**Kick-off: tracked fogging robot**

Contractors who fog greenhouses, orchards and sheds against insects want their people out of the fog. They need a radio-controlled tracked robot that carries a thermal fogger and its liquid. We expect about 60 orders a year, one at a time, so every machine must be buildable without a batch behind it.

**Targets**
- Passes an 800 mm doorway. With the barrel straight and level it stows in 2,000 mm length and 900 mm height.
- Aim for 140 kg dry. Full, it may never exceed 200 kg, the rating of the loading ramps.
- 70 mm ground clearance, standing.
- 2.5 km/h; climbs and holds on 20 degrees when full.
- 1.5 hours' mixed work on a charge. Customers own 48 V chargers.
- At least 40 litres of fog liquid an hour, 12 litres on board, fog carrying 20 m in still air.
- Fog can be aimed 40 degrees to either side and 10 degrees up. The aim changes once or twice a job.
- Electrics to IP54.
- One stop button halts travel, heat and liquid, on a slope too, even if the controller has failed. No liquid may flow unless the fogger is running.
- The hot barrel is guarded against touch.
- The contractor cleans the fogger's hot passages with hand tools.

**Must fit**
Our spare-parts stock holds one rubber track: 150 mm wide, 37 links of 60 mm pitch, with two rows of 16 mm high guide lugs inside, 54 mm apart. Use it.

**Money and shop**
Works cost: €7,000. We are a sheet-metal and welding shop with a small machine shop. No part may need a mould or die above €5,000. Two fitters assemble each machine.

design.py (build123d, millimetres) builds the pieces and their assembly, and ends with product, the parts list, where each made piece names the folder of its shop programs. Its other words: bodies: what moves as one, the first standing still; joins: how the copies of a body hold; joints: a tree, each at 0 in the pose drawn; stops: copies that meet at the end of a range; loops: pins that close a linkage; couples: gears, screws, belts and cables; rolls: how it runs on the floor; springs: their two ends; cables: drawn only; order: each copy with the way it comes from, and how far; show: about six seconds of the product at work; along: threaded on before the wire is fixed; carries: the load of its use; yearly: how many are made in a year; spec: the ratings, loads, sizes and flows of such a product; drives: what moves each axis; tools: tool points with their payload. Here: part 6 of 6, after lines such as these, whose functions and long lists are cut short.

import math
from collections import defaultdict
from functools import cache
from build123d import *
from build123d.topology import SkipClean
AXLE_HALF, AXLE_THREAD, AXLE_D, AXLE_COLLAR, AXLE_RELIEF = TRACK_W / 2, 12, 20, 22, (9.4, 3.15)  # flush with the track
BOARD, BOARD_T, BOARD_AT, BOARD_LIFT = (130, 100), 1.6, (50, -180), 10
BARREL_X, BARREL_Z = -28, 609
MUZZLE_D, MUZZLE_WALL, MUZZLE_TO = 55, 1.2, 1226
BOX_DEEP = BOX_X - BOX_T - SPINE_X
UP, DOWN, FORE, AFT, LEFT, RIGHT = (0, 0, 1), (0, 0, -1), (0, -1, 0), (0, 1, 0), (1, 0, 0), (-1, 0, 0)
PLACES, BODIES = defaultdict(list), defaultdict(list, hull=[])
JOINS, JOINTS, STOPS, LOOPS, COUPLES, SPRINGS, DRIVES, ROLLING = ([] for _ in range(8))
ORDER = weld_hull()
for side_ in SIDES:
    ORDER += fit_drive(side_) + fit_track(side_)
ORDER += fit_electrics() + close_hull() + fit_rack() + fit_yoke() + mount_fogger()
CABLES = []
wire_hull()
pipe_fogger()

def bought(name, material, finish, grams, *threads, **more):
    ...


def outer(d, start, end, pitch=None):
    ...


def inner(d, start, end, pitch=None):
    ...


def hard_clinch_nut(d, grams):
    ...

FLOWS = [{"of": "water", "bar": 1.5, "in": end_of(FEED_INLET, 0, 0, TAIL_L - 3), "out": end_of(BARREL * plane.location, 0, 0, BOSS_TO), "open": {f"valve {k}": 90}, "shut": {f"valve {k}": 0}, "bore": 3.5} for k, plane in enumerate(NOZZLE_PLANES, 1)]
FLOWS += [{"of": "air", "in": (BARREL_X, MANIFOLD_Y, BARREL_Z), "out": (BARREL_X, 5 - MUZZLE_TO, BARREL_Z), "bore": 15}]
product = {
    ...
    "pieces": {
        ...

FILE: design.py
        "Board standoff": bought("male-female hexagon standoff M3 x 10 + 6, 5.5 across flats, brass", "brass", "brass", 2.23, outer(3, -6, -0.75), inner(3, BOARD_LIFT - 6, BOARD_LIFT)),
        "Box standoff": bought("male-female hexagon standoff M5 x 55 + 8, 8 across flats, brass", "brass", "brass", 25, outer(5, -8, -1.2), inner(5, BOX_DEEP - 10, BOX_DEEP)),
        "Wheel bearing inner ring": {"bought": "BEARING 6202"},
        "Wheel bearing outer ring": {"bought": "BEARING 6202"},
        "Drive bearing inner ring": {"bought": "BEARING 6205"},
        "Drive bearing outer ring": {"bought": "BEARING 6205"},
        "Piston ring": {"bought": "ORING 30x2.5"},
        "Feed ring": {"bought": "ORING 7.5x1.5"},
        "Clinch nut M3": {"bought": "CLINCH M3"},
        "Clinch nut M4": {"bought": "CLINCH M4"},
        "Clinch nut M5": {"bought": "CLINCH M5"},
        "Hard clinch nut M4": hard_clinch_nut(4, 0.6),
        "Hard clinch nut M5": hard_clinch_nut(5, 0.7),
        "Hard clinch nut M6": hard_clinch_nut(6, 2.3),
        "Wheel nut": bought("thin lock nut ISO10511 M12, nylon insert, zinc steel", "steel", "zinc steel", 12, inner(AXLE_THREAD, 0, 10)),
        "Wheel washer": bought("small washer ISO7092 M12, 13 x 20 x 2, 300 HV, zinc steel", "steel", "zinc steel", 2.8),
        "Tension nut": {"bought": "ISO4032 M10"},
        "Tension screw": {"bought": "ISO4017 M10x80"},
        "Strap nut": {"bought": "ISO7040 M6"},
        "Lock nut M3": {"bought": "ISO10511 M3"},
        "Tapping screw": {"bought": "TAPPING 2.9x9.5"},
        "Gasket stop": {"bought": "STANDOFF M5x5"},
        "Washer M8": {"bought": "ISO7089 M8"},
        "Lock washer": bought("spring lock washer M8, DIN 127 B, 8.1 x 14.8 x 2", "zinc steel", "zinc steel", 1.6),
        "Small grommet": bought("rubber grommet for a 12 mm hole, 12 x 8, 1.5 mm panel", "rubber", "black rubber", 0.91, flexible=True),
        "Hose grommet": bought("rubber grommet for a 18 mm hole, 18 x 14, 1.5 mm panel", "rubber", "black rubber", 1.56, flexible=True),
        "Spine grommet": bought("rubber grommet for a 40 mm hole, 40 x 32, 2 mm panel", "rubber", "black rubber", 6.93, flexible=True),
        "Cap screw M4x20": {"bought": "ISO4762 M4x20", "finish": "zinc steel"},
        "Cap screw M4x40": {"bought": "ISO4762 M4x40", "finish": "zinc steel"},
        "Cap screw M4x45": {"bought": "ISO4762 M4x45", "finish": "zinc steel"},
        "Cap screw M4x90": {"bought": "ISO4762 M4x90", "finish": "zinc steel"},
        "Cap screw M6x12": {"bought": "ISO4762 M6x12", "finish": "zinc steel"},
        "Cap screw M6x16": {"bought": "ISO4762 M6x16", "finish": "zinc steel"},
        "Cap screw M6x20": {"bought": "ISO4762 M6x20", "finish": "zinc steel"},
        "Cap screw M6x55": {"bought": "ISO4762 M6x55", "finish": "stainless steel"},
        "Cap screw M6x100": {"bought": "ISO4762 M6x100", "finish": "zinc steel"},
        "Cap screw M8x18": {"bought": "ISO4762 M8x18", "finish": "zinc steel"},
        "Cap screw M8x20": {"bought": "ISO4762 M8x20", "finish": "zinc steel"},
        "Cap screw M8x30": {"bought": "ISO4762 M8x30", "finish": "zinc steel"},
        "Cap screw M10x20": {"bought": "ISO4762 M10x20", "finish": "zinc steel"},
        "Cap screw M12x25": {"bought": "ISO4762 M12x25", "finish": "zinc steel"},
        "Button screw M3x6": {"bought": "ISO7380 M3x6", "finish": "zinc steel"},
        "Button screw M3x10": {"bought": "ISO7380 M3x10", "finish": "zinc steel"},
        "Button screw M4x8": {"bought": "ISO7380 M4x8", "finish": "zinc steel"},
        "Button screw M4x10": {"bought": "ISO7380 M4x10", "finish": "zinc steel"},
        "Button screw M4x12": {"bought": "ISO7380 M4x12", "finish": "zinc steel"},
        "Button screw M5x8": {"bought": "ISO7380 M5x8", "finish": "zinc steel"},
        "Button screw M5x10": {"bought": "ISO7380 M5x10", "finish": "zinc steel"},
        "Button screw M5x12": {"bought": "ISO7380 M5x12", "finish": "zinc steel"},
        "Button screw M5x14": {"bought": "ISO7380 M5x14", "finish": "zinc steel"},
        "Button screw M6x20": {"bought": "ISO7380 M6x20", "finish": "zinc steel"},
        "Button screw M8x16": {"bought": "ISO7380 M8x16", "finish": "zinc steel"},
    },
    "bodies": dict(BODIES),
    "joins": JOINS,
    "joints": JOINTS,
    "stops": STOPS,
    "loops": LOOPS,
    "couples": COUPLES,
    "springs": SPRINGS,
    "drives": DRIVES,
    "cables": CABLES,
    "order": ORDER,
    "rolls": {"along": FORE, "wheels": ROLLING, "driven_by": "left track"},
    "tools": [{"on": "Muzzle tube-1", "at": (BARREL_X, -MUZZLE_TO, BARREL_Z), "payload_kg": 0}],
    "carries": [{"on": ["Tank tray-1"], "newtons": 150}],  # both tanks full
    "show": [
        {"move": {"hand pump": 200}, "seconds": 0.6},
        {"move": {"hand pump": 0, "valve 1": 90, "valve 2": 90}, "seconds": 0.6},
        {"move": {"left track": 360, "right track": 360, "elevation": 12}, "seconds": 1.6},
        {"move": {"left track": 720, "right track": 720, "swivel": 35}, "seconds": 1.6},
        {"move": {"left track": 1080, "right track": 1080, "swivel": -35, "elevation": 0}, "seconds": 2},
    ],
    "spec": {"grams": 140000, "volts": 48, "run_hours": 1.5, "ip": 54, "hot": {"Chamber-1": 800, "Resonator-1": 600}, "flows": FLOWS},
}
